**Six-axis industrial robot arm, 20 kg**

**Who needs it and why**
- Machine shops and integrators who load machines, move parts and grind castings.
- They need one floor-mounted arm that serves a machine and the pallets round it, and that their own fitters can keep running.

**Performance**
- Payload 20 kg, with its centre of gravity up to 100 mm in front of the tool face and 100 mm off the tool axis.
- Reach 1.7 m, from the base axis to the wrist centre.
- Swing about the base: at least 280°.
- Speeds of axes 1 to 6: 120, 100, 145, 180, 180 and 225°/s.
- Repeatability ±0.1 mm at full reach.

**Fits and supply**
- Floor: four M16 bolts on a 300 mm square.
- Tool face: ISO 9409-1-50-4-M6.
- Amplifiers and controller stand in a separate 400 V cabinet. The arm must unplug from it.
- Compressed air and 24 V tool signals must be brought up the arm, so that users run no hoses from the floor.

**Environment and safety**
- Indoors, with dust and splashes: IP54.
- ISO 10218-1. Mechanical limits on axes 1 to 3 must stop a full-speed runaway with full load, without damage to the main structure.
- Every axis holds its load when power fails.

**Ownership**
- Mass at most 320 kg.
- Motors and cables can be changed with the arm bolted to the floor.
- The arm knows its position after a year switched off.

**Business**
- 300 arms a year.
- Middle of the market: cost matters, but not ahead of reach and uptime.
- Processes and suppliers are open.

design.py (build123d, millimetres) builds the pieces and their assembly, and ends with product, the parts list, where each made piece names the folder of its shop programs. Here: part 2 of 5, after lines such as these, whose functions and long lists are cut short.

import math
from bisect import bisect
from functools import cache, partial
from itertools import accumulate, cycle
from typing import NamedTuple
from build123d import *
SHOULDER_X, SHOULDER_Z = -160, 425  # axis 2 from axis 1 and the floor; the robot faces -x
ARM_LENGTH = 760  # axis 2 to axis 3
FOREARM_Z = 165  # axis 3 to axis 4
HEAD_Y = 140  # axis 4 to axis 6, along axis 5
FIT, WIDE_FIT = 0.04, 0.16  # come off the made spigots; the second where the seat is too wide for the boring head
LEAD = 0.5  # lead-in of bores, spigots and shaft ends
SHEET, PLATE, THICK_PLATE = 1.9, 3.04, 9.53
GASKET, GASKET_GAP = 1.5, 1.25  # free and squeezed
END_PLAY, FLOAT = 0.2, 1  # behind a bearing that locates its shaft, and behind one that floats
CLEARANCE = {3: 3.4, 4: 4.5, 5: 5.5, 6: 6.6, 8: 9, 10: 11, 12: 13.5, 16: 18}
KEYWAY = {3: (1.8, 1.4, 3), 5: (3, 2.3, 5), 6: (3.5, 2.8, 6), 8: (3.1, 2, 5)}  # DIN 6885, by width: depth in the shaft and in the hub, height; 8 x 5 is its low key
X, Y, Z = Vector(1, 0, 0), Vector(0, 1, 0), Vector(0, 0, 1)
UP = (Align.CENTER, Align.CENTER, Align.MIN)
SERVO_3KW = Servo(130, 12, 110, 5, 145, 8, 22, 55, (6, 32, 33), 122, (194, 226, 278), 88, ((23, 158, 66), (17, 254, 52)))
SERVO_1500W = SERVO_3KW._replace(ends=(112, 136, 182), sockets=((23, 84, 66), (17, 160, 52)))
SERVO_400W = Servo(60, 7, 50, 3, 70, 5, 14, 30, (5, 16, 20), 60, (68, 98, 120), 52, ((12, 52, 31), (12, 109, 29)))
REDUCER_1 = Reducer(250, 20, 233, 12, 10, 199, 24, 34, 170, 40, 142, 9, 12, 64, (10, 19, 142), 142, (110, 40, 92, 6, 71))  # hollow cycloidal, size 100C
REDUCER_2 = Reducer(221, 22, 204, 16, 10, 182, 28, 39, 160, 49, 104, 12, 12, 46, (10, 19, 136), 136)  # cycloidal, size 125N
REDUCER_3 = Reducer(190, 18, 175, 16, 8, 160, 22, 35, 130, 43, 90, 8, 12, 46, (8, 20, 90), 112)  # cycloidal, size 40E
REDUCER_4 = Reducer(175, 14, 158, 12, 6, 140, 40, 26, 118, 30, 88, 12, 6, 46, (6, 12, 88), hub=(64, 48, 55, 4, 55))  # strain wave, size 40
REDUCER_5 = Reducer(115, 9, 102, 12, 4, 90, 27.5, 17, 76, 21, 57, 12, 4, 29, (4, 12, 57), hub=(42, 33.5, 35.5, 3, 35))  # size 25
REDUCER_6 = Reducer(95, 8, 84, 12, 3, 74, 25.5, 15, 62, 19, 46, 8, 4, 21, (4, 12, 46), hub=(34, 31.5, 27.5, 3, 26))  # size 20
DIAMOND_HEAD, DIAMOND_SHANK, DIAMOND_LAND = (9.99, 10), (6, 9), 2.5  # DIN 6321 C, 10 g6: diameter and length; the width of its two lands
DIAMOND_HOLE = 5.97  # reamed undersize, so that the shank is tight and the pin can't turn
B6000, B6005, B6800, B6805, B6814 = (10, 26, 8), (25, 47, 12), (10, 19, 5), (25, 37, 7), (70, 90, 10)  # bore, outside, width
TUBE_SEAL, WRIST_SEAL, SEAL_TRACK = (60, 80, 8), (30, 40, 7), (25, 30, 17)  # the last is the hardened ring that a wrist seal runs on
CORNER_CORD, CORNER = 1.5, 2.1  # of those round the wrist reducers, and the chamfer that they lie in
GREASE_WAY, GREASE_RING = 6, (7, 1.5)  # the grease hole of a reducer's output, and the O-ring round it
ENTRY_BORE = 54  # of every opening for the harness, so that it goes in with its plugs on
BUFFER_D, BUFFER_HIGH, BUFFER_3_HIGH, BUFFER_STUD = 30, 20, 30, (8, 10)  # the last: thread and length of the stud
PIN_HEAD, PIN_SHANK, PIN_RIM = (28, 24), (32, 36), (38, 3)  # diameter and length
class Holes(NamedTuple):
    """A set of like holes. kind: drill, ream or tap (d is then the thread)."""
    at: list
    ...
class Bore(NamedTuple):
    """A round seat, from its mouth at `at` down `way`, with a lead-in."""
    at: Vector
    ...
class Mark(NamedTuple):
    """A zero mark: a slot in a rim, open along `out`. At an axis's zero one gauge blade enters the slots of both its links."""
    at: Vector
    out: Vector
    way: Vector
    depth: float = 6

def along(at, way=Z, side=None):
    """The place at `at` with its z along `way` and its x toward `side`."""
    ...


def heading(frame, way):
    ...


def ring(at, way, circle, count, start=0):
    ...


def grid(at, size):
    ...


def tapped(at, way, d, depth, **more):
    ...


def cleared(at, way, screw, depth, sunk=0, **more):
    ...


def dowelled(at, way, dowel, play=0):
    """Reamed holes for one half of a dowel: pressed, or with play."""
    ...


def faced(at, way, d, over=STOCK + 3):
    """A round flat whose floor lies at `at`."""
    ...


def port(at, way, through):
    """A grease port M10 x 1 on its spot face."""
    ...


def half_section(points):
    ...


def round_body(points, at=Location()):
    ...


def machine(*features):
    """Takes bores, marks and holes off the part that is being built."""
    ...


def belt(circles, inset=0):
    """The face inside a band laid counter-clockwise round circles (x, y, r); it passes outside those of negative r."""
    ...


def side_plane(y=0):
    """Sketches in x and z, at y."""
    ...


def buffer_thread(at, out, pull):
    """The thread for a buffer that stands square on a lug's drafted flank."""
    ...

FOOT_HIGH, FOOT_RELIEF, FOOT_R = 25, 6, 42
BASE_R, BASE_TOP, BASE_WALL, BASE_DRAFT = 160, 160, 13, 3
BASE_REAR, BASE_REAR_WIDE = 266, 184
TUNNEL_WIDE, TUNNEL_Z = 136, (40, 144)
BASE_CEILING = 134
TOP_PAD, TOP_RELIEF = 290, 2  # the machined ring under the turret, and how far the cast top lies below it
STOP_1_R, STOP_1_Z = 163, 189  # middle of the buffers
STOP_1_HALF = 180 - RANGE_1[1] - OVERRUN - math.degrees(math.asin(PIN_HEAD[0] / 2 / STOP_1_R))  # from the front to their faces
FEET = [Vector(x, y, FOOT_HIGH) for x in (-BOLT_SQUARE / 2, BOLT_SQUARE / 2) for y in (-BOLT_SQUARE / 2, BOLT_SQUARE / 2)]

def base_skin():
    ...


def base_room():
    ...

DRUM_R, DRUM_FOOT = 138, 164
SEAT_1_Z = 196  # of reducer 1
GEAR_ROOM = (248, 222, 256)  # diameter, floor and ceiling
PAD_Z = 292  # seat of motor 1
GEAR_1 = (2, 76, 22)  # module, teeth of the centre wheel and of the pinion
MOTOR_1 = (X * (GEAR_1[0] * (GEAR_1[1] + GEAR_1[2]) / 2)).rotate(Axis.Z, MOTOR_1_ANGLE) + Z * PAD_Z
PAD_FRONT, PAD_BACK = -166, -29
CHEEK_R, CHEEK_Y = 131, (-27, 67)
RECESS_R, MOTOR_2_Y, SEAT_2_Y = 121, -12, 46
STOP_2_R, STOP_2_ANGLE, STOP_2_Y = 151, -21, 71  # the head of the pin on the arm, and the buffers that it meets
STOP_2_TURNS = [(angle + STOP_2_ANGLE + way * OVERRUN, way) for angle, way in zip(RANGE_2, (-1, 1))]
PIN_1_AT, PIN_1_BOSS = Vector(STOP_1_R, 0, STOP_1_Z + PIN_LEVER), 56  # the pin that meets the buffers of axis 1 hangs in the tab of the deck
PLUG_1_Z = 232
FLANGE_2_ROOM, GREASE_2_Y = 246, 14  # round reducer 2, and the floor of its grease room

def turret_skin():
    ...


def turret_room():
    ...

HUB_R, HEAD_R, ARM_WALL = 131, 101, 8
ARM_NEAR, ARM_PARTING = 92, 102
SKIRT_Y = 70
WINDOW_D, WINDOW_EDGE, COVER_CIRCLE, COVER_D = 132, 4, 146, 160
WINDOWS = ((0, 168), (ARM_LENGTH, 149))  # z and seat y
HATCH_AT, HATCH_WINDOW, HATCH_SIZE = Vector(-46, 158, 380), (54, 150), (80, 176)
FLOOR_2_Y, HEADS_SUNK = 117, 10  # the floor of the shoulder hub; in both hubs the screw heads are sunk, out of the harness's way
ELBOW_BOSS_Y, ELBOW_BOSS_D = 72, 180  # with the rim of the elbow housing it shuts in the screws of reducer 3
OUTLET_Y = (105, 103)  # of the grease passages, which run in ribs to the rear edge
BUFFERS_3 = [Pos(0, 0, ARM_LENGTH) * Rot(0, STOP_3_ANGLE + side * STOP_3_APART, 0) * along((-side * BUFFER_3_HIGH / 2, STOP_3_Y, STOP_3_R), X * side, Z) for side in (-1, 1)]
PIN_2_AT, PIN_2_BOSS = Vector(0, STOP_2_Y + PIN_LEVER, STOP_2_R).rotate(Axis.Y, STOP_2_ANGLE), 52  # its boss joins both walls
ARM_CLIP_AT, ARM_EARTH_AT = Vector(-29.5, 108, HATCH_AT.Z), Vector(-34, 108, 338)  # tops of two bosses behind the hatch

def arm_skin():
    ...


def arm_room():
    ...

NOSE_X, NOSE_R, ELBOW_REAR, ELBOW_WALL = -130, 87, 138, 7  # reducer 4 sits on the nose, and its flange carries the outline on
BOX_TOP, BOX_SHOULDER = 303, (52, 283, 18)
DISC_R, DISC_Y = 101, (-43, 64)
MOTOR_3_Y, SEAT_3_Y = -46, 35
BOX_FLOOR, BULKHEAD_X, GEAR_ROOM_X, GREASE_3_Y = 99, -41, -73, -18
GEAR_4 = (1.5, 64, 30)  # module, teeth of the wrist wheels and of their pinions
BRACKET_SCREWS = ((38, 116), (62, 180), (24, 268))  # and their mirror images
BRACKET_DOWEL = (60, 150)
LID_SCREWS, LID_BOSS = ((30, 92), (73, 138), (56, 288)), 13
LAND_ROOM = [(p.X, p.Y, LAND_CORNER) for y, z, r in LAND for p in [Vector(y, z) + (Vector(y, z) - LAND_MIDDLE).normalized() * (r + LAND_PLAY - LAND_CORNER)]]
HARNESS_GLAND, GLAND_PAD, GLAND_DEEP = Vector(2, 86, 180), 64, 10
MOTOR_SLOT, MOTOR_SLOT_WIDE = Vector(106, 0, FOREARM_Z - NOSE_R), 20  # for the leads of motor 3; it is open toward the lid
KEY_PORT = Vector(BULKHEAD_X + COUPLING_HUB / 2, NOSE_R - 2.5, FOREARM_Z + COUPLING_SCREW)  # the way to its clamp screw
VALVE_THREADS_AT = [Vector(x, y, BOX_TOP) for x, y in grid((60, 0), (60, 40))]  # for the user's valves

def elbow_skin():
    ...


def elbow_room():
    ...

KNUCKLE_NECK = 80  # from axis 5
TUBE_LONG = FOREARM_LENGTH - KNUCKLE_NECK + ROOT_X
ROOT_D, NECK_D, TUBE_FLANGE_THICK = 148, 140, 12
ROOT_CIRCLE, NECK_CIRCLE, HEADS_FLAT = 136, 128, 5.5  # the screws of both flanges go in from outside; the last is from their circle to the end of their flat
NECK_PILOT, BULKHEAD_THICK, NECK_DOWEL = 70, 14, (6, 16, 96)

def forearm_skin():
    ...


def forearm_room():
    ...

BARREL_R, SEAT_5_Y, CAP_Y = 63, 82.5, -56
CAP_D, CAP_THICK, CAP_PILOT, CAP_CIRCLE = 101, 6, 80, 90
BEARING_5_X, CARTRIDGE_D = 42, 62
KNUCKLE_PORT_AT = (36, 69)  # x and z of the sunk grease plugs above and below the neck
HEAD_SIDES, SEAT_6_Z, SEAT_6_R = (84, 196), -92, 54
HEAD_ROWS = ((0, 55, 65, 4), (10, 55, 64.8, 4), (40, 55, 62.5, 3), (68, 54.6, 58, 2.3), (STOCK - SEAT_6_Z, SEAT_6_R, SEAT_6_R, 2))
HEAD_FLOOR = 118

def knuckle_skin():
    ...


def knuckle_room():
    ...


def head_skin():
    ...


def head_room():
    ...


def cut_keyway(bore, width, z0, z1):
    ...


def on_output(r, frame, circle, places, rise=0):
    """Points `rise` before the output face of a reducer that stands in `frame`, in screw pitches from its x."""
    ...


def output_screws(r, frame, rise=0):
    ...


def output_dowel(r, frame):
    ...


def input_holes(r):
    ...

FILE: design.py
@cache
def make_reducer_input(r):
    d, end, _, _, shaft = r.hub
    rear, front = [(r.bore, -end)], [(shaft, r.face + 1, LEAD), (r.bore, r.face + 1)]
    if r is REDUCER_1:  # a pilot for the centre wheel, and the collar of its bearing
        rear, front = [(r.bore, -end - 4), (WHEEL_1_BORE, -end - 4, LEAD), (WHEEL_1_BORE, -end)], [(shaft, 6), (shaft + 7, 6), (shaft + 7, 10), (r.bore, 10)]
    foot = -r.back - 0.4
    with BuildPart() as hollow:
        revolve(half_section([*rear, (d, -end, LEAD), (d, foot), (shaft, foot), *front]), Axis.Z)
        machine(input_holes(r))
    return hollow.part


INPUT_GEAR_SEAT = 85  # of its end screw, from the motor's seat


@cache
def make_input_gear():
    """It comes with its reducer, bored and keyed for the motor; its teeth lie inside the reducer."""
    m = SERVO_3KW
    with BuildPart() as gear:
        revolve(half_section([(m.shaft, m.pilot_high, LEAD), (43, m.pilot_high, 1), (43, 66, 3), (26, 66), (26, 100, 1), (15, 100), (15, INPUT_GEAR_SEAT), (9, INPUT_GEAR_SEAT),
                              (9, m.shaft_long + 1), (m.shaft, m.shaft_long + 1)]), Axis.Z)
        cut_keyway(m.shaft, m.key[0], m.pilot_high, m.shaft_long + 1)
    return gear.part


@cache
def make_cap_screw(d, length):
    head, key = {3: (5.5, 2.5), 4: (7, 3), 5: (8.5, 4), 6: (10, 5), 8: (13, 6), 10: (16, 8), 12: (18, 10)}[d]
    with BuildPart() as screw:
        revolve(half_section([(0, -length), (d, -length, 0.08 * d), (d, 0), (head, 0), (head, d, 0.09 * d), (0, d)]), Axis.Z)
        with BuildSketch(Plane.XY.offset(d)):
            RegularPolygon(key / 2, 6, major_radius=False)
        extrude(amount=-0.55 * d, mode=Mode.SUBTRACT)
    return screw.part


@cache
def make_sunk_screw(d, length):
    with BuildPart() as screw:
        revolve(half_section([(0, -length), (d, -length, 0.1 * d), (d, -0.62 * d), (2.24 * d, 0), (0, 0)]), Axis.Z)
        with BuildSketch():
            RegularPolygon({3: 2, 4: 2.5, 5: 3}[d] / 2, 6, major_radius=False)
        extrude(amount=-0.44 * d, mode=Mode.SUBTRACT)
    return screw.part


@cache
def make_set_screw(d, length):
    with BuildPart() as screw:
        revolve(half_section([(0, -length), (d, -length, 0.12 * d), (d, 0), (0, 0)]), Axis.Z)
        with BuildSketch():
            RegularPolygon(d / 4, 6, major_radius=False)
        extrude(amount=-0.48 * d, mode=Mode.SUBTRACT)
    return screw.part


@cache
def make_round(*points):
    """Washers, dowels, rings and bushes."""
    with BuildPart() as part:
        revolve(half_section(points), Axis.Z)
    return part.part


@cache
def make_key(width, length):
    with BuildPart() as key:
        with BuildSketch():
            SlotOverall(length, width)
        extrude(amount=KEYWAY[width][2])
        chamfer(key.edges().filter_by(Plane.XY), 0.3 if width > 3 else 0.2)
    return key.part


def make_dowel(d, long):
    return make_round((0, 0), (d, 0, min(0.1 * d, 1.5)), (d, long, min(0.1 * d, 1.5)), (0, long))


@cache
def make_diamond_pin():
    """Its shoulder is z = 0, and its lands look along y."""
    (d, high), shank, long = DIAMOND_HEAD, DIAMOND_SHANK[0] + 0.01, DIAMOND_SHANK[1]  # the shank is n6
    flank, nose = 30, (2.5, 15)  # the angle of its flats; length and angle of its lead-in
    tip = math.sqrt(d**2 - DIAMOND_LAND**2) / 2 + DIAMOND_LAND / 2 / math.tan(math.radians(flank))
    wide = tip * math.tan(math.radians(flank))
    with BuildPart() as pin:
        revolve(half_section([(0, -long), (shank, -long, 0.6), (shank, 0), (d, 0), (d, high - nose[0]), (d - 2 * nose[0] * math.tan(math.radians(nose[1])), high), (0, high)]), Axis.Z)
        with BuildSketch():
            Polygon((wide, 0), (0, tip), (-wide, 0), (0, -tip), align=None)
        extrude(amount=high, both=True, mode=Mode.INTERSECT)
    return pin.part


CIRCLIP_GROOVE, CIRCLIP_SLOT, CIRCLIP_EDGE, CIRCLIP_THICK = 23.9, 1.3, 1.7, 1.2  # DIN 471 for 25: groove, its width, the shaft beyond it, the ring


def make_circlip():
    inner, wide, lug, gap = CIRCLIP_GROOVE / 2, 3, 4.4, 4.2
    with BuildPart() as clip:
        with BuildSketch():
            with Locations((0, 0.2 * wide)):
                Circle(inner + 0.8 * wide)
            Rectangle(gap + 2 * lug, 2 * inner, align=(Align.CENTER, Align.MAX))
            Circle(inner + lug, mode=Mode.INTERSECT)
            Circle(inner, mode=Mode.SUBTRACT)
            Rectangle(gap, 2 * inner, align=(Align.CENTER, Align.MAX), mode=Mode.SUBTRACT)
            with Locations(*((side * (gap + lug) / 2, -inner - 1.7) for side in (-1, 1))):  # for the pliers
                Circle(1, mode=Mode.SUBTRACT)
        extrude(amount=CIRCLIP_THICK)
    return clip.part


def make_ring(bore, outside, thick):
    return make_round((bore, 0), (outside, 0), (outside, thick), (bore, thick))


def ring_land(b, gap, race):
    """The face between the rings of a bearing; `race` is how deep its balls, drawn with the outer ring, run in the inner one."""
    d, middle = b[0] + 0.32 * (b[1] - b[0]) + gap, b[2] / 2
    return [(d, 0), *([(d, middle - race), (d - 2 * race, middle), (d, middle + race)] if race else []), (d, b[2])]


def make_inner_ring(b, race=0):
    return make_round((b[0], 0, 0.3), *ring_land(b, 0, race), (b[0], b[2], 0.3))


def make_outer_ring(b, race=0):
    return make_round(*ring_land(b, 0.06 if race else 0.6, race), (b[1], b[2], 0.3), (b[1], 0, 0.3))


def make_shaft_seal(size):
    """The air side is z = 0."""
    d, outer, w = size
    case = [(0.93, 0), (1, 0.1), (1, 0.9), (0.93, 1), (0.76, 1), (0.72, 0.95), (0.72, 0.28)]
    lip = [(0.3, 0.28), (0.25, 0.42), (0.3, 0.56), (0.4, 0.66), (0.36, 0.88), (0.23, 0.95), (0, 0.72), (0.205, 0.28), (0.22, 0)]
    return make_round(*((d + a * (outer - d), b * w) for a, b in case), *((d + 2 * a * w, b * w) for a, b in lip))


@cache
def make_o_ring(bore, cord):
    with BuildPart() as o_ring:
        Torus((bore + cord) / 2, cord / 2)
    return o_ring.part


@cache
def make_grease_plug():
    with BuildPart() as plug:
        revolve(half_section([(0, -8), (10, -8, 0.6), (10, 0), (14, 0), (14, 3, 0.5), (0, 3)]), Axis.Z)
        with BuildSketch(Plane.XY.offset(3)):
            RegularPolygon(2.5, 6, major_radius=False)
        extrude(amount=-5, mode=Mode.SUBTRACT)
    return plug.part


def make_buffer(high):
    """Polyurethane, bonded between two steel plates, one of which has a stud."""
    stud, long = BUFFER_STUD
    return make_round((0, -long), (stud, -long, 0.8), (stud, 0), (BUFFER_D, 0, 0.5), (BUFFER_D, high, 0.5), (0, high))


def make_seal_track():
    bore, outside, long = SEAL_TRACK
    return make_round((bore, 0, 0.3), (outside, 0, 1), (outside, long, 1), (bore, long, 0.3))


def lane(radius, turn):
    return (X * radius).rotate(Axis.Z, turn)


# The leads as they lie in the bundle: diameter and place
TURRET_LEADS = {"power 1": (11.5, lane(13.7, -154.5)), "encoder 1": (6, lane(16.3, -119)), "power 2": (11.5, lane(13.7, 154.5)), "encoder 2": (6, lane(16.3, 119))}
ARM_LEADS = {"power 3": (10, lane(8.3, 159)), "encoder 3": (6, lane(10.2, -149)), "power 4": (8, lane(9.3, 19)), "encoder 4": (6, lane(10.3, 62)), "power 5": (8, lane(3.3, -42)), "encoder 5": (6, lane(10.3, 108)),
             "power 6": (8, lane(9.3, -103)), "encoder 6": (6, lane(10.3, -60)), "air": (6, lane(10.3, -24)), "signals": (6, lane(4.7, 85)), "earth": (4, lane(4.8, -141))}
TRUNK = Pos(6.1, 0) * Rot(0, 0, 144)  # the leads for the arm, among all
ALL_LEADS = TURRET_LEADS | {name: (d, (TRUNK * Pos(at)).position) for name, (d, at) in ARM_LEADS.items()}
# Behind the two sockets they run as two strands, each through a clip: their places there, with x along the socket
POWER_STRAND = {"power 1": lane(8.7, 121), "power 2": lane(8.7, -156), "power 3": lane(9.5, 48), "power 4": lane(1.7, -20), "power 5": lane(10.5, -5), "power 6": lane(9.1, -68),
                "air": lane(11.5, -107), "earth": lane(12.4, -40)}
SIGNAL_STRAND = {"signals": Vector(), **{f"encoder {axis}": lane(6, 60 * k) for k, axis in enumerate((4, 2, 6, 3, 5, 1))}}
POWER_STRAND_D, SIGNAL_STRAND_D, FAN = 29, 18, 2  # the last: how much further apart they lie along an insert, and closer across it
CONDUIT_D, SPREAD = 34.5, 1.25  # the conduit of the leads for the arm, NW 29; how much further apart they lie in an entry
SLEEVE_D = 29  # the woven sleeve round them inside the lower arm
ENTRY_HEAD, ENTRY_SQUEEZE, CONDUIT_SOCKET, CONDUIT_IN = (59, 4), 2.4, 18, 12  # the last is how far the conduit reaches into its socket
ENTRY_LIP, ENTRY_FLATS = (62, 3), 51  # of those in the arm's covers, whose holes have two flats
ENTRY_TURN = Rot(0, 0, 132)  # there the thin leads lie on the inside of the bends
GRIP_DEEP = 13
MOTOR_3_HOLES = {"power 3": 10, "encoder 3": 23}  # along the slot


def lead_entry(deep, leads, *socket):
    """A split entry that lies on z = 0 and seals round each lead."""
    (head, high), shank = ENTRY_HEAD, ENTRY_BORE + ENTRY_SQUEEZE
    with BuildPart() as entry:
        revolve(half_section([(0, -deep), (shank, -deep, 2), (shank, 0), (head, 0), (head, high, 1.5), *socket, (0, high)]), Axis.Z)
        machine(*(Holes([at * SPREAD + Z * high], -Z, d, deep + high + 1) for d, at in leads))
    return entry.part


def make_harness_grip():
    return lead_entry(GRIP_DEEP, ALL_LEADS.values())


def conduit_socket(foot):
    """Its rib stands in a corrugation of the conduit, which can swivel but not pull out."""
    top, outside = foot + CONDUIT_SOCKET, CONDUIT_D + 6
    return (outside, foot), (outside, top, 0.8), (CONDUIT_D, top, 0.8), (CONDUIT_D, top - 4), (CONDUIT_D - 2, top - 6), (CONDUIT_D, top - 6.5), (CONDUIT_D, foot)


def arm_leads(turn=Location(), against=False, earth=False):
    """Their sizes and places in an entry; these are mirrored where they run against its z."""
    return [(d, Vector(p.X, -p.Y if against else p.Y)) for name, (d, at) in ARM_LEADS.items() for p in [(turn * Pos(at)).position] if earth or name != "earth"]


def make_harness_gland():
    return lead_entry(GLAND_DEEP, arm_leads(against=True), *conduit_socket(ENTRY_HEAD[1]))


def make_slot_grommet():
    high, long = BOX_FLOOR - MOTOR_SLOT.Z, ELBOW_REAR - MOTOR_SLOT.X
    with BuildPart() as grommet:
        Box(long, MOTOR_SLOT_WIDE + ENTRY_SQUEEZE, high, align=(Align.MIN, Align.CENTER, Align.MIN))
        chamfer(grommet.edges().filter_by(Axis.Z).group_by(Axis.X)[0], 1.5)
        machine(*(Holes([Vector(x, 0, high)], -Z, ARM_LEADS[name][0], high + 1) for name, x in MOTOR_3_HOLES.items()))
    return grommet.part


def cover_entry(leads):
    """A split entry for sheet that lies on z = 0. It seals round each lead and holds it, so that nothing twists inside the arm."""
    (lip, deep), shank, high = ENTRY_LIP, ENTRY_BORE + ENTRY_SQUEEZE, SHEET + ENTRY_HEAD[1]
    with BuildPart() as entry:
        revolve(half_section([(0, -deep), (lip, -deep, 1), (lip, 0), (shank, 0), (shank, SHEET), (lip, SHEET), (lip, high, 1.5), *conduit_socket(high), (0, high)]), Axis.Z)
        with GridLocations(ENTRY_FLATS + ENTRY_SQUEEZE + 10, 0, 2, 1):
            Box(10, lip, SHEET, align=UP, mode=Mode.SUBTRACT)
        machine(*(Holes([at * SPREAD + Z * high], -Z, d, deep + high + 1) for d, at in leads))
    return entry.part


def make_cable_entry():
    return cover_entry(arm_leads(ENTRY_TURN, against=True, earth=True))


def make_elbow_entry():
    return cover_entry(arm_leads(ENTRY_TURN))


CLIP_WIDE, CLIP_WALL, CLIP_LEGS, CLIP_REACH = 15, 2.8, 2, 10  # DIN 3016: band, band with its lining, both legs, from the bundle to the screw


def clip_centre(d):
    return Vector(-d / 2 - CLIP_REACH, 0, d / 2 + CLIP_WALL)


@cache
def make_p_clip(d):
    """Its screw stands on the origin and the bundle runs along y."""
    centre = clip_centre(d)
    with BuildPart() as clip:
        with BuildSketch(Plane.XZ):
            with Locations((centre.X, centre.Z)):
                Circle(centre.Z)
            with Locations((centre.X, 0)):
                Rectangle(CLIP_WIDE / 2 - centre.X, CLIP_LEGS, align=(Align.MIN, Align.MIN))
            with Locations((centre.X, centre.Z)):
                Circle(d / 2, mode=Mode.SUBTRACT)
        extrude(amount=CLIP_WIDE / 2, both=True)
        machine(cleared([Z * CLIP_LEGS], -Z, 6, CLIP_LEGS))
    return clip.part


LUG_THICK, LUG_END = 1.7, Vector(15, 0, 3.8)


def make_ring_terminal():
    with BuildPart() as lug:
        with BuildSketch():
            SlotCenterPoint((3, 0), (0, 0), 8.5)
            Circle(5.3 / 2, mode=Mode.SUBTRACT)
        extrude(amount=LUG_THICK)
        add(round_body([(0, 3), (3.1, 3), (3.1, 0), (4.7, 0), (4.7, 8, 1), (0, 8)], along(LUG_END, -X)))
    return lug.part


WARNING_PLATE = (34, 50, 1)  # away from the motor, across, and thickness


@cache
def make_warning_plate():
    """A motor's flange screw stands on the origin, and the plate lies outside the motor's body."""
    away, across, thick = WARNING_PLATE
    with BuildPart() as plate:
        with BuildSketch():
            SlotCenterPoint((4, 0), (0, 0), 17)
            with Locations((7 + away / 2, 0)):
                RectangleRounded(away, across, 3)
            Circle(CLEARANCE[8] / 2, mode=Mode.SUBTRACT)
        extrude(amount=thick)
    return plate.part


FITTING_THREAD, FITTING_LONG = 12, 14  # M12 x 1


@cache
def make_fitting(nose, high, bore):
    """A bulkhead fitting for air or signals."""
    with BuildPart() as fitting:
        revolve(half_section([(bore, -FITTING_LONG), (FITTING_THREAD, -FITTING_LONG, 0.6), (FITTING_THREAD, 0), (nose, 0), (nose, high, 0.6), (bore, high)]), Axis.Z)
        with BuildSketch():
            RegularPolygon(FITTING_THREAD / 2 + 1, 6, major_radius=False)
            Circle(bore / 2, mode=Mode.SUBTRACT)
        extrude(amount=4)
    return fitting.part


STANDOFF_M = 3  # both threads, major diameter
STANDOFF_PITCH = 0.5  # thread pitch
STANDOFF_L = 25  # length of the hexagon, the height that it gives: the battery lies under the board
STANDOFF_STUD = 6  # stud length
STANDOFF_AF = 5.5  # width across flats
STANDOFF_DEPTH = 6  # female thread depth


@cache
def make_standoff():
    up, down = (Align.CENTER, Align.CENTER, Align.MIN), (Align.CENTER, Align.CENTER, Align.MAX)
    with BuildPart() as standoff:
        Cylinder(0.59 * STANDOFF_AF, STANDOFF_L, align=up)
        chamfer(standoff.edges().filter_by(GeomType.CIRCLE), 0.08 * STANDOFF_AF)  # turned ends, which cut the hexagon's corners
        with BuildSketch():
            RegularPolygon(STANDOFF_AF / 2, 6, major_radius=False, rotation=30)
        extrude(amount=STANDOFF_L, mode=Mode.INTERSECT)
        with Locations((0, 0, STANDOFF_L)):
            Cylinder(STANDOFF_M / 2, STANDOFF_DEPTH, align=down, mode=Mode.SUBTRACT)  # female thread, at its major diameter
        Cylinder(STANDOFF_M / 2 - 0.65 * STANDOFF_PITCH, 1.5 * STANDOFF_PITCH, align=down)  # undercut
        with Locations((0, 0, -1.5 * STANDOFF_PITCH)):
            Cylinder(STANDOFF_M / 2, STANDOFF_STUD - 1.5 * STANDOFF_PITCH, align=down)  # stud
        chamfer(standoff.edges().group_by(Axis.Z)[0], 0.6 * STANDOFF_PITCH)
    return standoff.part


SOCKET_FOOT, SOCKET_HOLES, SOCKET_CUTOUT = (117, 45, 4), (103, 32), (82, 35)  # heavy rectangular connector, size 16B
SOCKET_FLANGE, SOCKET_HIGH, HOOD_HIGH, INSERT_DEEP = 5, 29, 70, 8
LEVER_WIDE, LEVER_PIVOT, LEVER_PIN, LEVER_PLAY = 49, (26, 38), 5, 0.5  # each lever rides on two pins of the hood, clear of hood and housing
TONGUE_X, TONGUE_THICK, TONGUE_LONG = -35, 4, 100  # of its strain relief, which reaches well past the battery board
TONGUE_THREAD = Holes([Vector(TONGUE_X, 9, 9 - TONGUE_LONG)], -X, 6, TONGUE_THICK)


@cache
def make_socket_gasket():
    with BuildPart() as gasket:
        with BuildSketch():
            RectangleRounded(*SOCKET_FOOT)
            RectangleRounded(*SOCKET_CUTOUT, 2, mode=Mode.SUBTRACT)
            with GridLocations(*SOCKET_HOLES, 2, 2):
                Circle(CLEARANCE[4] / 2, mode=Mode.SUBTRACT)
        extrude(amount=GASKET)
    return gasket.part


@cache
def make_harness_socket():
    with BuildPart() as housing:
        with BuildSketch():
            RectangleRounded(*SOCKET_FOOT)
            with GridLocations(*SOCKET_HOLES, 2, 2):
                Circle(CLEARANCE[4] / 2, mode=Mode.SUBTRACT)
        extrude(amount=SOCKET_FLANGE)
        with BuildSketch():
            RectangleRounded(93, 43, 5)
        extrude(amount=SOCKET_HIGH)
        with BuildSketch():  # the contact insert
            RectangleRounded(SOCKET_CUTOUT[0] - 4, SOCKET_CUTOUT[1] - 4, 2)
        extrude(amount=-INSERT_DEEP)
        with Locations((TONGUE_X, 0, 0)):
            Box(TONGUE_THICK, SOCKET_CUTOUT[1] - 5, TONGUE_LONG, align=(Align.MAX, Align.CENTER, Align.MAX))
        machine(TONGUE_THREAD)
    return housing.part


@cache
def make_socket_lever():
    with BuildPart() as lever:
        extrude(side_plane(-LEVER_WIDE / 2) * belt([(14, 13, 6), (52, 20, 4), (53, 33, 4), (*LEVER_PIVOT, 5)]), LEVER_WIDE, dir=Y)
        Box(93 + 2 * LEVER_PLAY, 43 + 2 * LEVER_PLAY, 100, mode=Mode.SUBTRACT)
        with Locations(side_plane() * Pos(LEVER_PIVOT)):
            Cylinder(LEVER_PIN / 2, LEVER_WIDE, mode=Mode.SUBTRACT)
    return lever.part


@cache
def make_harness_hood():
    with BuildPart() as hood:
        for z, long in ((0, 93), (18, 93), (HOOD_HIGH, 52)):
            with BuildSketch(Plane.XY.offset(SOCKET_HIGH + z)):
                RectangleRounded(long, 43, 5)
        loft(ruled=True)
        with Locations(*(side_plane() * Pos(p) for p in both_sides([LEVER_PIVOT]))):
            Cylinder((LEVER_PIN - FIT) / 2, LEVER_WIDE)
        with Locations((0, 0, SOCKET_HIGH + HOOD_HIGH)):  # entry of the cable from the cabinet
            Hole(16, 14)
    return hood.part


# ---------------------------------------------------------------- machining of the castings
def cut_beyond(at, way):
    """Faces off all that lies beyond the plane through `at`."""
    split(bisect_by=Plane(at, z_dir=way), keep=Keep.BOTTOM)


def seat_for(spigot):
    """The bore for the spigot of a bought unit, with the play of H7 on h7."""
    return spigot + (2 * FIT if spigot > 100 else FIT)


def motor_seat(m, at, way, deep):
    """Pilot bore and screw threads for a servo motor whose shaft points along `way`."""
    return Bore(Vector(at), way, seat_for(m.pilot), deep), tapped(ring(at, way, m.circle, 4, 45), way, m.screw, 2 * m.screw)


def link_holes(r, frame, thick, sunk=0, diamond=False):
    """What a link of that thickness has on a reducer's output: the holes of the screws, from their heads, and that of the dowel or diamond pin which clocks it."""
    way, at = heading(frame, Z), output_dowel(r, frame)
    pin = Holes(at, way, DIAMOND_HOLE, DIAMOND_SHANK[1] + 1, "ream") if diamond else dowelled(at, way, r.dowel)
    return cleared(output_screws(r, frame, thick), -way, r.out_screw, thick, sunk), pin


def grease_passage(r, frame, rim, deep):
    """From the grease hole of a reducer's output `deep` into the link, and from there to a port at the radius `rim`."""
    mouth = on_output(r, frame, 2 * rim, [0], deep)[0]
    return Holes(on_output(r, frame, r.grease, [0]), heading(frame, Z), GREASE_WAY, deep), port(mouth, heading(frame, -X), rim + 1 - (r.grease - GREASE_WAY) / 2)


OUTPUT_1, OUTPUT_1_Z = along(Z * SEAT_1_Z, -Z, Y), SEAT_1_Z - REDUCER_1.face
TUBE_FLANGE, TUBE_CIRCLE, TUBE_TOP = (120, 8), 104, 276  # its screws stand outside its O-ring
REAR_FACE = along((BASE_REAR, 0, sum(TUNNEL_Z) / 2), X, Z)
REAR = REAR_FACE * Pos(0, 0, GASKET_GAP)  # of the connector plate
SOCKET_Y = 44
SOCKETS_AT = [(0, SOCKET_Y), (0, -SOCKET_Y)]
BATTERY_AT = (8, 0)  # inside, between the two, with the board over it
REAR_SCREWS = [(x, y) for x in (-42, 0, 42) for y in (-76, 76)]
EARTH = Vector(172, 126, FOOT_HIGH)
BASE_FACE = faced(Z * BASE_TOP, -Z, TOP_PAD + 2)
BASE_SEATS = [Bore(Z * BASE_TOP, -Z, seat_for(REDUCER_1.output), BASE_TOP - OUTPUT_1_Z, over=0.1), Bore(Z * OUTPUT_1_Z, -Z, *TUBE_FLANGE)]
BASE_BOLTS, BASE_DOWEL = link_holes(REDUCER_1, OUTPUT_1, OUTPUT_1_Z - BASE_CEILING, 2, diamond=True)
BASE_GREASE, BASE_PORT = grease_passage(REDUCER_1, OUTPUT_1, BASE_R - 8, 11)  # the inlet of axis 1
BASE_MARK = Mark(Vector(0, DRUM_R, BASE_TOP), Y, -Z, 3)
TUBE_THREADS = tapped(ring(Z * (OUTPUT_1_Z - TUBE_FLANGE[1]), Z, TUBE_CIRCLE, 4, 45), -Z, 5, 10)
FLOOR_HOLES = cleared(FEET, -Z, 16, FOOT_HIGH, 1.5)
FLOOR_DOWELS = Holes([Vector(x, -164, FOOT_HIGH) for x in (-126, 126)], -Z, 12, FOOT_HIGH, "ream")
LIFTING_THREADS = tapped([(*p, FOOT_HIGH) for p in grid((0, 0), (206, 316))], -Z, 12, FOOT_HIGH - FOOT_RELIEF, seat=(32, 1.5))  # for eye bolts DIN 580 M12 and four slings, with the arm folded
BUFFER_1_THREADS = [buffer_thread((turn * Pos(STOP_1_R, -side * BUFFER_HIGH, STOP_1_Z)).position, heading(turn, Y * side), Z) for side in (-1, 1) for turn in [Rot(0, 0, 180 + side * STOP_1_HALF)]]
EARTH_THREAD = tapped([EARTH], -Z, 8, FOOT_HIGH, seat=(20, 1.5))
REAR_THREADS = tapped([(REAR_FACE * Pos(p)).position for p in REAR_SCREWS], -X, 5, 12)
FLOOR_COVER_D, FLOOR_COVER_CIRCLE, FLOOR_COVER_Z = 328, 313, FOOT_RELIEF + 3
FLOOR_COVER_SEAT = faced(Z * FLOOR_COVER_Z, Z, FLOOR_COVER_D + 2, 3.5)
FLOOR_COVER_THREADS = tapped(ring(Z * FLOOR_COVER_Z, Z, FLOOR_COVER_CIRCLE, 8), Z, 4, 9)


def make_base():
    with BuildPart() as base:
        add(base_skin())
        add(base_room(), mode=Mode.SUBTRACT)
        cut_beyond((0, 0, 0), -Z)
        cut_beyond(X * BASE_REAR, X)
        machine(BASE_FACE)
        machine(*BASE_SEATS, BASE_BOLTS, BASE_DOWEL, BASE_GREASE, BASE_PORT, BASE_MARK, TUBE_THREADS, FLOOR_HOLES, FLOOR_DOWELS, LIFTING_THREADS, *BUFFER_1_THREADS, EARTH_THREAD, REAR_THREADS,
                FLOOR_COVER_SEAT, FLOOR_COVER_THREADS)
    return base.part


MOTOR_2 = Vector(SHOULDER_X, MOTOR_2_Y, SHOULDER_Z)
SEAT_2 = Vector(SHOULDER_X, SEAT_2_Y, SHOULDER_Z)
CLIP_AT, CLIP_PAD = Vector(27.5, 129, 265.5), (52, 22)  # here the harness passes under the lower arm at the rear end of its range
CLIP_PAD_AT = CLIP_AT - X * 16
BEARING_1_Z = GEAR_ROOM[2]  # the upper bearing of the centre wheel
SEAL_1_Z = BEARING_1_Z + B6814[2] + FLOAT + TUBE_SEAL[2]
DRUM_SEATS = [Bore(Z * DRUM_FOOT, Z, REDUCER_1.flange + 3, SEAT_1_Z - DRUM_FOOT), Bore(Z * SEAT_1_Z, Z, seat_for(REDUCER_1.body), GEAR_ROOM[1] + 1 - SEAT_1_Z),
              Bore(Z * BEARING_1_Z, Z, B6814[1], B6814[2] + FLOAT / 2, 1), Bore(Z * (BEARING_1_Z + B6814[2] + FLOAT / 2), Z, TUBE_SEAL[1], TUBE_SEAL[2] + FLOAT / 2, 1, 0.1),
              Bore(Z * SEAL_1_Z, Z, TUBE_SEAL[0] + 4, TUBE_TOP + 2 - SEAL_1_Z, 0, 0.1)]
GRIP_SEATS = [faced(Z * PAD_Z, -Z, ENTRY_HEAD[0] + 1), Bore(Z * PAD_Z, -Z, ENTRY_BORE, PAD_Z - TUBE_TOP - 1, 0, 0.1)]
DRUM_THREADS = tapped(ring(Z * SEAT_1_Z, Z, REDUCER_1.circle, REDUCER_1.screws), Z, 10, 18)
PILOT_1, MOTOR_1_THREADS = motor_seat(SERVO_3KW, MOTOR_1, -Z, SERVO_3KW.pilot_high + 1)
PILOT_2, MOTOR_2_THREADS = motor_seat(SERVO_3KW, MOTOR_2, Y, GREASE_2_Y - MOTOR_2_Y + 0.5)
MOTOR_2_FACE = faced(MOTOR_2, Y, 200)

CHEEK_SEATS = [Bore(SEAT_2 + Y * (CHEEK_Y[1] - SEAT_2_Y), -Y, FLANGE_2_ROOM, CHEEK_Y[1] - SEAT_2_Y), Bore(SEAT_2, -Y, seat_for(REDUCER_2.body), REDUCER_2.back + 1)]
CHEEK_THREADS = tapped(ring(SEAT_2, Y, REDUCER_2.circle, REDUCER_2.screws), -Y, 10, 21)
PIN_1_SEATS = [faced(PIN_1_AT + Z * PIN_SHANK[1], -Z, PIN_RIM[0] + 2), Bore(PIN_1_AT + Z * PIN_SHANK[1], -Z, PIN_SHANK[0], PIN_SHANK[1] + 0.5, 1, 0.1)]
TURRET_CLIP_THREAD = tapped([CLIP_AT], -Z, 6, 10)
# The drain of the gear room; the inlet of axis 2; the outlet of axis 1, in the ceiling, so that the grease stands above the teeth
TURRET_PORTS = [port((MOTOR_1.X, -154, PLUG_1_Z), Y, 30), port(MOTOR_2 + Vector(78, 3, 0), Y, 28), port((85, 70, 267.5), -Z, 14)]
TURRET_MARKS = [Mark(Vector(0, DRUM_R, DRUM_FOOT), Y, Z), Mark(Vector(SHOULDER_X - HUB_R + 1, CHEEK_Y[1], SHOULDER_Z), -X, -Y)]
BUFFER_2_THREADS = [buffer_thread((at * Pos(way * (PIN_HEAD[0] / 2 + BUFFER_HIGH), 0, STOP_2_R)).position, heading(at, X * -way), Y)
                    for turn, way in STOP_2_TURNS for at in [Pos(SHOULDER_X, STOP_2_Y, SHOULDER_Z) * Rot(0, turn, 0)]]


def make_turret():
    with BuildPart() as turret:
        add(turret_skin())
        add(turret_room(), mode=Mode.SUBTRACT)
        cut_beyond(Z * DRUM_FOOT, -Z)
        with Locations((MOTOR_1.X, PAD_BACK, PAD_Z)):
            Box(200, 200, 10, align=(Align.CENTER, Align.MAX, Align.MIN), mode=Mode.SUBTRACT)
        with BuildSketch(Plane(CLIP_PAD_AT)):
            RectangleRounded(*CLIP_PAD, 6)
        extrude(amount=8, mode=Mode.SUBTRACT)
        machine(*DRUM_SEATS, *GRIP_SEATS, DRUM_THREADS, PILOT_1, MOTOR_1_THREADS, MOTOR_2_FACE, PILOT_2, MOTOR_2_THREADS, *CHEEK_SEATS, CHEEK_THREADS, TURRET_CLIP_THREAD, *TURRET_PORTS,
                *TURRET_MARKS, *PIN_1_SEATS, *BUFFER_2_THREADS)
    return turret.part


OUTPUT_2, OUTPUT_2_Y = along(Y * SEAT_2_Y, Y), SEAT_2_Y + REDUCER_2.face
OUTPUT_3, OUTPUT_3_Y = along((0, SEAT_3_Y, ARM_LENGTH), Y), SEAT_3_Y + REDUCER_3.face
HATCH_SCREWS = [(x, z) for x in (-33.5, 33.5) for z in (-62, 0, 62)]
ELBOW_BOSS_FACE = faced((0, ELBOW_BOSS_Y, ARM_LENGTH), Y, ELBOW_BOSS_D + 4, 9)
ARM_PILOTS = [Bore(Y * (OUTPUT_2_Y - 7), Y, seat_for(REDUCER_2.output), 7), Bore(Vector(0, ELBOW_BOSS_Y, ARM_LENGTH), Y, seat_for(REDUCER_3.output), OUTPUT_3_Y - ELBOW_BOSS_Y, over=0.1)]
ARM_RELIEFS = [Bore(b.at + Y * b.depth, Y, REDUCER_2.bore + 2, 1, 0, 0.3) for b in ARM_PILOTS]  # in the middle of each seat, where the grinding wheel runs out
SHOULDER_BOLTS, SHOULDER_DOWEL = link_holes(REDUCER_2, OUTPUT_2, FLOOR_2_Y - OUTPUT_2_Y, HEADS_SUNK, diamond=True)
ELBOW_BOLTS, ELBOW_DOWEL = link_holes(REDUCER_3, OUTPUT_3, ARM_NEAR + ARM_WALL - OUTPUT_3_Y, HEADS_SUNK)
ARM_GREASE, ARM_PORTS = zip(grease_passage(REDUCER_2, OUTPUT_2, HUB_R - 1.5, OUTLET_Y[0] - OUTPUT_2_Y), grease_passage(REDUCER_3, OUTPUT_3, HEAD_R - 1.5, OUTLET_Y[1] - OUTPUT_3_Y))  # outlets
PIN_2_SEATS = [faced(PIN_2_AT + Y * PIN_SHANK[1], -Y, PIN_RIM[0] + 2), Bore(PIN_2_AT + Y * PIN_SHANK[1], -Y, PIN_SHANK[0], PIN_SHANK[1] + 0.5, 1, 0.1)]
PIN_2_ROOM = Bore(Vector(PIN_2_AT.X, ARM_NEAR, PIN_2_AT.Z), Y, PIN_SHANK[0] + 2, PIN_2_AT.Y - ARM_NEAR, 0)  # in which its neck bends
BUFFER_3_THREADS = [buffer_thread(at.position, heading(at, Z), -Y) for at in BUFFERS_3]
MARK_3 = Z.rotate(Axis.Y, 135)  # the way to the zero marks of axis 3
ARM_MARKS = [Mark(Vector(1 - HUB_R, SKIRT_Y, 0), -X, Y), Mark(Vector(0, ELBOW_BOSS_Y, ARM_LENGTH) + MARK_3 * (ELBOW_BOSS_D / 2 - 1), MARK_3, Y)]
COVER_SEATS = [faced((0, y, z), -Y, COVER_D + 8) for z, y in WINDOWS]
COVER_THREADS = [tapped(ring((0, y, z), Y, COVER_CIRCLE, 6), -Y, 5, 9.5) for z, y in WINDOWS]
HATCH_THREADS = tapped([HATCH_AT + Vector(x, 0, z) for x, z in HATCH_SCREWS], -Y, 4, 7.5)
ARM_EARTH = tapped([ARM_EARTH_AT], -Y, 5, 10.5, seat=(26, 2))
ARM_CLIP_THREAD = tapped([ARM_CLIP_AT], -Y, 6, 10)


def make_lower_arm():
    with BuildPart() as arm:
        add(arm_skin())
        add(arm_room(), mode=Mode.SUBTRACT)
        with Locations(along(HATCH_AT, Y, X)):
            Box(HATCH_SIZE[0] + 10, HATCH_SIZE[1] + 10, 10, align=UP, mode=Mode.SUBTRACT)
        machine(ELBOW_BOSS_FACE)
        machine(*ARM_PILOTS, *ARM_RELIEFS, SHOULDER_BOLTS, SHOULDER_DOWEL, ELBOW_BOLTS, ELBOW_DOWEL, *ARM_GREASE, *ARM_PORTS, *PIN_2_SEATS, PIN_2_ROOM, *BUFFER_3_THREADS, *ARM_MARKS,
                *COVER_SEATS, *COVER_THREADS, HATCH_THREADS, ARM_EARTH, ARM_CLIP_THREAD)
    return arm.part


def both_sides(spots):
    return [(side * y, z) for y, z in spots for side in (-1, 1)]


MOTOR_3, SEAT_3, SEAT_4 = Y * MOTOR_3_Y, Y * SEAT_3_Y, Vector(NOSE_X, 0, FOREARM_Z)
PILOT_3, MOTOR_3_THREADS = motor_seat(SERVO_1500W, MOTOR_3, Y, GREASE_3_Y - MOTOR_3_Y + 0.5)
DISC_SEATS = [Bore(Y * DISC_Y[1], -Y, REDUCER_3.flange + 2, DISC_Y[1] - SEAT_3_Y, 0), Bore(SEAT_3, -Y, seat_for(REDUCER_3.body), REDUCER_3.back + 1)]
DISC_THREADS = tapped(ring(SEAT_3, Y, REDUCER_3.circle, REDUCER_3.screws, 180 / REDUCER_3.screws), -Y, 8, 19.5)
NOSE_SEAT = Bore(SEAT_4, X, seat_for(REDUCER_4.body), REDUCER_4.back + 1.5, CORNER)
NOSE_THREADS = tapped(ring(SEAT_4, X, REDUCER_4.circle, REDUCER_4.screws, 180 / REDUCER_4.screws), X, REDUCER_4.screw, 13)
ELBOW_MARKS = [Mark(Y * DISC_Y[1] + MARK_3 * (DISC_R - 3), MARK_3, -Y), *(Mark(SEAT_4 + out * NOSE_R, out, X) for out in (Z, -Z))]
BULKHEAD_THREADS = tapped([(BULKHEAD_X, *p) for p in both_sides(BRACKET_SCREWS)], -X, 5, 12)
BULKHEAD_DOWELS = Holes([Vector(BULKHEAD_X, *p) for p in both_sides([BRACKET_DOWEL])], -X, 5, 10, "ream")
LID_THREADS = tapped([(ELBOW_REAR, *p) for p in both_sides(LID_SCREWS)], -X, 4, 10)
GLAND_SEATS = [faced(HARNESS_GLAND, -Y, GLAND_PAD + 4), Bore(HARNESS_GLAND, -Y, ENTRY_BORE, GLAND_DEEP + 3, 1, 0.1)]
VALVE_THREADS = tapped(VALVE_THREADS_AT, -Z, 6, 12)
GEAR_OUTLET = Vector(GEAR_ROOM_X + 5, 0, 268)  # in the top of the gear room, so that the wrist gears run in a bath
OUTLET_POCKET = faced(GEAR_OUTLET, -Z, 20, BOX_TOP - GEAR_OUTLET.Z)
# The inlet of axis 3; the inlet and the outlet of the wrist gears; the way to the coupling
ELBOW_PORTS = [port((77, DISC_Y[0] + 1, 0), Y, 32), port((-58, NOSE_R - 2, FOREARM_Z), -Y, 35), port(GEAR_OUTLET, -Z, 15), port(KEY_PORT, -Y, 13)]


def make_elbow_housing():
    with BuildPart() as housing:
        add(elbow_skin())
        add(elbow_room(), mode=Mode.SUBTRACT)
        cut_beyond(X * ELBOW_REAR, X)
        cut_beyond(X * NOSE_X, -X)
        with Locations(along(MOTOR_3, -Y)):
            Box(140, 140, 8, align=UP, mode=Mode.SUBTRACT)
        extrude(Plane.YZ.offset(BULKHEAD_X) * belt(LAND_ROOM), 8.3, dir=X, mode=Mode.SUBTRACT)
        with Locations(MOTOR_SLOT - Z):
            Box(ELBOW_REAR, MOTOR_SLOT_WIDE, BOX_FLOOR - MOTOR_SLOT.Z + 2, align=(Align.MIN, Align.CENTER, Align.MIN), mode=Mode.SUBTRACT)
        machine(OUTLET_POCKET, *GLAND_SEATS)
        machine(PILOT_3, MOTOR_3_THREADS, *DISC_SEATS, DISC_THREADS, NOSE_SEAT, NOSE_THREADS, BULKHEAD_THREADS, BULKHEAD_DOWELS, LID_THREADS, VALVE_THREADS, *ELBOW_PORTS, *ELBOW_MARKS)
    return housing.part


TUBE_BORE = 62  # through the bulkhead
TUBE_SEATS = [Bore(Z * TUBE_LONG, -Z, NECK_PILOT, 4), Bore(Z * (TUBE_LONG - 4), -Z, TUBE_BORE, BULKHEAD_THICK - 3, 0, 0.1)]
ROOT_HOLES = cleared(ring(Vector(), Z, ROOT_CIRCLE, 12, 15), Z, 6, TUBE_FLANGE_THICK)
ROOT_DOWEL = dowelled(ring(Vector(), Z, ROOT_CIRCLE, 1), Z, REDUCER_4.dowel, FIT / 2)
TUBE_DOWEL = dowelled(ring(Z * TUBE_LONG, Z, NECK_DOWEL[2], 1), -Z, NECK_DOWEL, FIT / 2)
NECK_HOLES = cleared(ring(Z * TUBE_LONG, Z, NECK_CIRCLE, 8, 22.5), -Z, 6, TUBE_FLANGE_THICK)
FLAT_HIGH = 4  # of the cut behind each flange


def make_forearm():
    root, neck = (ROOT_D - WIDE_FIT, ROOT_CIRCLE - 2 * HEADS_FLAT, TUBE_FLANGE_THICK), (NECK_D, NECK_CIRCLE - 2 * HEADS_FLAT, TUBE_LONG - TUBE_FLANGE_THICK)
    with BuildPart() as tube:
        add(forearm_skin())
        add(forearm_room(), mode=Mode.SUBTRACT)
        add(round_body([(0, 0), (root[0], 0, LEAD), root[::2], root[1:], (root[1], root[2] + FLAT_HIGH), (NECK_D, TUBE_LONG / 2), (neck[1], neck[2] - FLAT_HIGH), neck[1:], neck[::2],
                        (NECK_D, TUBE_LONG, LEAD), (0, TUBE_LONG)]), mode=Mode.INTERSECT)
        machine(*TUBE_SEATS, ROOT_HOLES, ROOT_DOWEL, NECK_HOLES, TUBE_DOWEL)
    return tube.part


def cap_seat(at, way):
    return [faced(at, way, CAP_D + 1, 10), Bore(Vector(at), way, CAP_PILOT, 16, 1)], tapped(ring(at, way, CAP_CIRCLE, 4, 45), way, 4, 8)


SEAT_5, NECK = Y * SEAT_5_Y, X * KNUCKLE_NECK
KNUCKLE_CAP_SEATS, KNUCKLE_CAP_THREADS = cap_seat(Y * CAP_Y, Y)
BARREL_SEAT = Bore(SEAT_5, -Y, seat_for(REDUCER_5.body), REDUCER_5.back + 1.5, CORNER)
BARREL_THREADS = tapped(ring(SEAT_5, Y, REDUCER_5.circle, REDUCER_5.screws), -Y, 4, 13)
NECK_STEP, CARTRIDGE_X = 4, BEARING_5_X - 3  # the depth of the neck's pilot, and the front of the cartridge
NECK_SEATS = [Bore(NECK, -X, NECK_PILOT, NECK_STEP, 1), Bore(NECK - X * NECK_STEP, -X, CARTRIDGE_D, KNUCKLE_NECK - NECK_STEP - BEARING_5_X, 1, 0.1)]
NECK_THREADS = tapped(ring(NECK, X, NECK_CIRCLE, 8, 22.5), -X, 6, 14.5)
KNUCKLE_DOWEL = dowelled(ring(NECK, X, NECK_DOWEL[2], 1, 180), -X, NECK_DOWEL)
KNUCKLE_PORTS = [port(X * KNUCKLE_PORT_AT[0] + out * KNUCKLE_PORT_AT[1], -out, 20) for out in (Z, -Z)]
KNUCKLE_MARK = Mark(SEAT_5 + X * BARREL_R, X, -Y)


def make_knuckle():
    with BuildPart() as knuckle:
        add(knuckle_skin())
        add(knuckle_room(), mode=Mode.SUBTRACT)
        cut_beyond(NECK, X)
        cut_beyond(SEAT_5, Y)
        machine(*KNUCKLE_CAP_SEATS, KNUCKLE_CAP_THREADS, BARREL_SEAT, BARREL_THREADS, *NECK_SEATS, NECK_THREADS, KNUCKLE_DOWEL, *KNUCKLE_PORTS, KNUCKLE_MARK)
    return knuckle.part


OUTPUT_5, OUTPUT_5_Y, SEAT_6 = along(SEAT_5, Y), SEAT_5_Y + REDUCER_5.face, Vector(0, HEAD_Y, SEAT_6_Z)
CROSS_BEARING_Y = HEAD_FLOOR - B6000[2]
HEAD_FACES = [faced(Y * y, way, 2 * BARREL_R + 4) for y, way in zip(HEAD_SIDES, (Y, -Y))]
HEAD_CAP_SEATS, HEAD_CAP_THREADS = cap_seat(Y * HEAD_SIDES[1], -Y)
SKIRT_SEATS = [Bore(Y * HEAD_SIDES[0], Y, REDUCER_5.flange + 2, 13), Bore(Y * (HEAD_SIDES[0] + 13), Y, REDUCER_5.body + 2, 3.5, 0, 0.1), Bore(Y * (OUTPUT_5_Y - 3), Y, seat_for(REDUCER_5.output), 3, LEAD, 0.1), Bore(Y * OUTPUT_5_Y, Y, 40, 2, 0, 0.1)]
FLOOR_SEATS = [faced(Y * HEAD_FLOOR, -Y, 52), Bore(Y * HEAD_FLOOR, -Y, B6000[1], HEAD_FLOOR - CROSS_BEARING_Y), Bore(Y * CROSS_BEARING_Y, -Y, 20, 6, 0, 0.1)]
HEAD_BOLTS, HEAD_DOWEL = link_holes(REDUCER_5, OUTPUT_5, HEAD_FLOOR - OUTPUT_5_Y, 3)
HEAD_PORT = port((0, HEAD_Y + 10, HEAD_ROWS[0][2] - 1.5), -Z, 15)  # the outlet; the inlet is in the cap
HEAD_MARK = Mark(Vector(0, HEAD_SIDES[0], BARREL_R + 0.5), Z, Y)
RETAINER_THREADS = tapped(ring(Y * HEAD_FLOOR, Y, B6000[1] + 9, 2), -Y, 4, 8.5)  # two washers hold the bearing in its seat
LEG_SEAT = Bore(SEAT_6, Z, seat_for(REDUCER_6.body), REDUCER_6.back + 1.5, CORNER)
LEG_THREADS = tapped(ring(SEAT_6, Z, REDUCER_6.circle, REDUCER_6.screws), Z, 3, 11)


def make_head():
    with BuildPart() as head:
        add(head_skin())
        add(head_room(), mode=Mode.SUBTRACT)
        cut_beyond(SEAT_6, -Z)
        machine(*HEAD_FACES)
        machine(*HEAD_CAP_SEATS[1:], HEAD_CAP_THREADS, *SKIRT_SEATS, *FLOOR_SEATS, HEAD_BOLTS, HEAD_DOWEL, RETAINER_THREADS, LEG_SEAT, LEG_THREADS, HEAD_PORT, HEAD_MARK)
    return head.part


# ---------------------------------------------------------------- gears
BACKLASH, MITRE_BACKLASH = 0.02, 0.16  # off each ground spur tooth, for each mm of module; off each mitre tooth, before it is shimmed


def involute_gap(module, teeth, thin):
    """Radius and half angle of a tooth gap from its root to beyond the tips; `thin` is taken off each tooth."""
    pitch, inv = module * teeth / 2, lambda a: math.tan(a) - a
    base = pitch * math.cos(math.radians(20))
    half = lambda r: math.pi / 2 / teeth + thin / 2 / pitch - inv(math.radians(20)) + inv(math.acos(min(base / r, 1)))
    return [(r, half(r)) for r in (pitch + module * rise for rise in (-1.25, -0.9, -0.5, 0, 0.6, 1.2))]


def cut_teeth(module, teeth, z0, z1):
    """Spur teeth; one is centred on x."""
    gap = involute_gap(module, teeth, BACKLASH * module)
    flank = lambda k, way: [Vector(r, 0, z0).rotate(Axis.Z, 360 * (k + 0.5) / teeth + way * math.degrees(a)) for r, a in gap]
    sides = []
    for k in range(teeth):
        left, right = flank(k, -1), flank(k, 1)
        sides += [Edge.make_spline(left[::-1]), Edge.make_line(left[0], right[0]), Edge.make_spline(right), Edge.make_line(right[-1], flank(k + 1, -1)[-1])]
    add(Solid.extrude(Face(Wire.make_circle(gap[-1][0] + 2, Plane.XY.offset(z0)), [Wire(sides)]), Z * (z1 - z0)), mode=Mode.SUBTRACT)


def tip_diameter(module, teeth):
    return module * (teeth + 2)


def meshed(toward, wheel, pinion, wheel_turn=0):
    """The turn of a pinion that lies at the angle `toward` from its wheel."""
    return toward + 180 + 180 / pinion + (toward - wheel_turn) * wheel / pinion


WHEEL_1_BORE, WHEEL_1_WIDE, PINION_1_LONG, PINION_1_WIDE = 76, 16, 51, 18
CENTRE_WHEEL_Z = SEAT_1_Z + REDUCER_1.hub[1]
WHEEL_1_JOURNAL = (BEARING_1_Z - CENTRE_WHEEL_Z, BEARING_1_Z - CENTRE_WHEEL_Z + B6814[2])
CENTRE_WHEEL = [(WHEEL_1_BORE + FIT, 0, LEAD), (tip_diameter(*GEAR_1[:2]), 0, 0.8), (tip_diameter(*GEAR_1[:2]), WHEEL_1_WIDE, 0.8), (B6814[0] + 5, WHEEL_1_WIDE), (B6814[0] + 5, WHEEL_1_JOURNAL[0], 0.3),
                (B6814[0], WHEEL_1_JOURNAL[0]), (B6814[0], WHEEL_1_JOURNAL[1], LEAD), (REDUCER_1.bore, WHEEL_1_JOURNAL[1], LEAD), (REDUCER_1.bore, 4.5, LEAD), (WHEEL_1_BORE + FIT, 4.5)]
CENTRE_WHEEL_HOLES = cleared(ring(Z * WHEEL_1_WIDE, Z, REDUCER_1.hub[2], 6), -Z, 6, WHEEL_1_WIDE, 6.5)
PINION_1 = [(SERVO_3KW.shaft + 0.02, 0, LEAD), (36, 0, 1), (36, PINION_1_LONG - PINION_1_WIDE, 1), (tip_diameter(*GEAR_1[::2]), PINION_1_LONG - PINION_1_WIDE, 0.8),
            (tip_diameter(*GEAR_1[::2]), PINION_1_LONG, 0.8), (SERVO_3KW.shaft + 0.02, PINION_1_LONG, LEAD)]
BRACKET_THICK = 10
INPUT_4_X, WHEEL_5_X, PINIONS_X = NOSE_X + REDUCER_4.hub[1], -66.5, BULKHEAD_X + BRACKET_THICK - SERVO_400W.pilot_high  # their shoulders, from axis 3
WRIST_TEETH, TEETH_X = 9, (-62, -51.5)  # their width, and where those of axes 4 and 5 begin
WHEEL_4_LONG, WHEEL_5_LONG, WRIST_PINION_LONG, WRIST_PINION_HUB = WHEEL_5_X - INPUT_4_X, 22, 28, 26  # along their bores; a pinion stands 1 beyond its shaft, so that the end screw clamps it
WHEEL_4_TEETH, WHEEL_5_TEETH = ((x - foot, x + WRIST_TEETH - foot) for x, foot in zip(TEETH_X, (INPUT_4_X, WHEEL_5_X)))
PINION_4_TEETH, PINION_5_TEETH = ((PINIONS_X - x - WRIST_TEETH, PINIONS_X - x) for x in TEETH_X)


def toothed_rim(gear, face):
    return [(tip_diameter(*gear), z, LEAD) for z in face]


def wrist_pinion_outline(face):
    bore, hub, long = SERVO_400W.shaft + 0.02, WRIST_PINION_HUB, WRIST_PINION_LONG
    nose = [(hub, face[1], 1), (hub, long, LEAD)] if face[1] < long else []
    return [(bore, 0, LEAD), (hub, 0, LEAD), (hub, face[0], 1), *toothed_rim(GEAR_4[::2], face), *nose, (bore, long, LEAD)]


# The wheel of axis 4 holds the seal that keeps the bath out of the forearm. Its bearing floats: the aluminium forearm grows more than its steel shafts.
WHEEL_4_SEAT, WHEEL_4_HUB = WRIST_SEAL[2] + 0.5, (66, 76)  # depth for that seal; inside and outside of the hub
WHEEL_4 = [(WRIST_SEAL[1], 0, LEAD), (REDUCER_4.hub[0] + FIT, 0), (REDUCER_4.hub[0] + FIT, -4, LEAD), (WHEEL_4_HUB[1], -4, LEAD), (WHEEL_4_HUB[1], WHEEL_4_TEETH[0], 1), *toothed_rim(GEAR_4[:2], WHEEL_4_TEETH),
           (WHEEL_4_HUB[0], WHEEL_4_TEETH[1], LEAD), (WHEEL_4_HUB[0], WHEEL_4_LONG, LEAD), (B6805[1], WHEEL_4_LONG, LEAD), (B6805[1], WHEEL_4_SEAT), (WRIST_SEAL[1], WHEEL_4_SEAT)]
WHEEL_4_HOLES = cleared(ring(Z * WHEEL_4_LONG, Z, REDUCER_4.hub[2], 6), -Z, 4, WHEEL_4_LONG)
WHEEL_5 = [(B6805[0] + 0.02, 0, 0.3), (28.5, 0), (28.5, 1), (36, 1, LEAD), (36, 5), (44, 5, LEAD), (44, WHEEL_5_TEETH[0], 1),
           *toothed_rim(GEAR_4[:2], WHEEL_5_TEETH), (38, WHEEL_5_TEETH[1], LEAD), (38, WHEEL_5_LONG), (B6805[0] + 0.02, WHEEL_5_LONG, 0.3)]
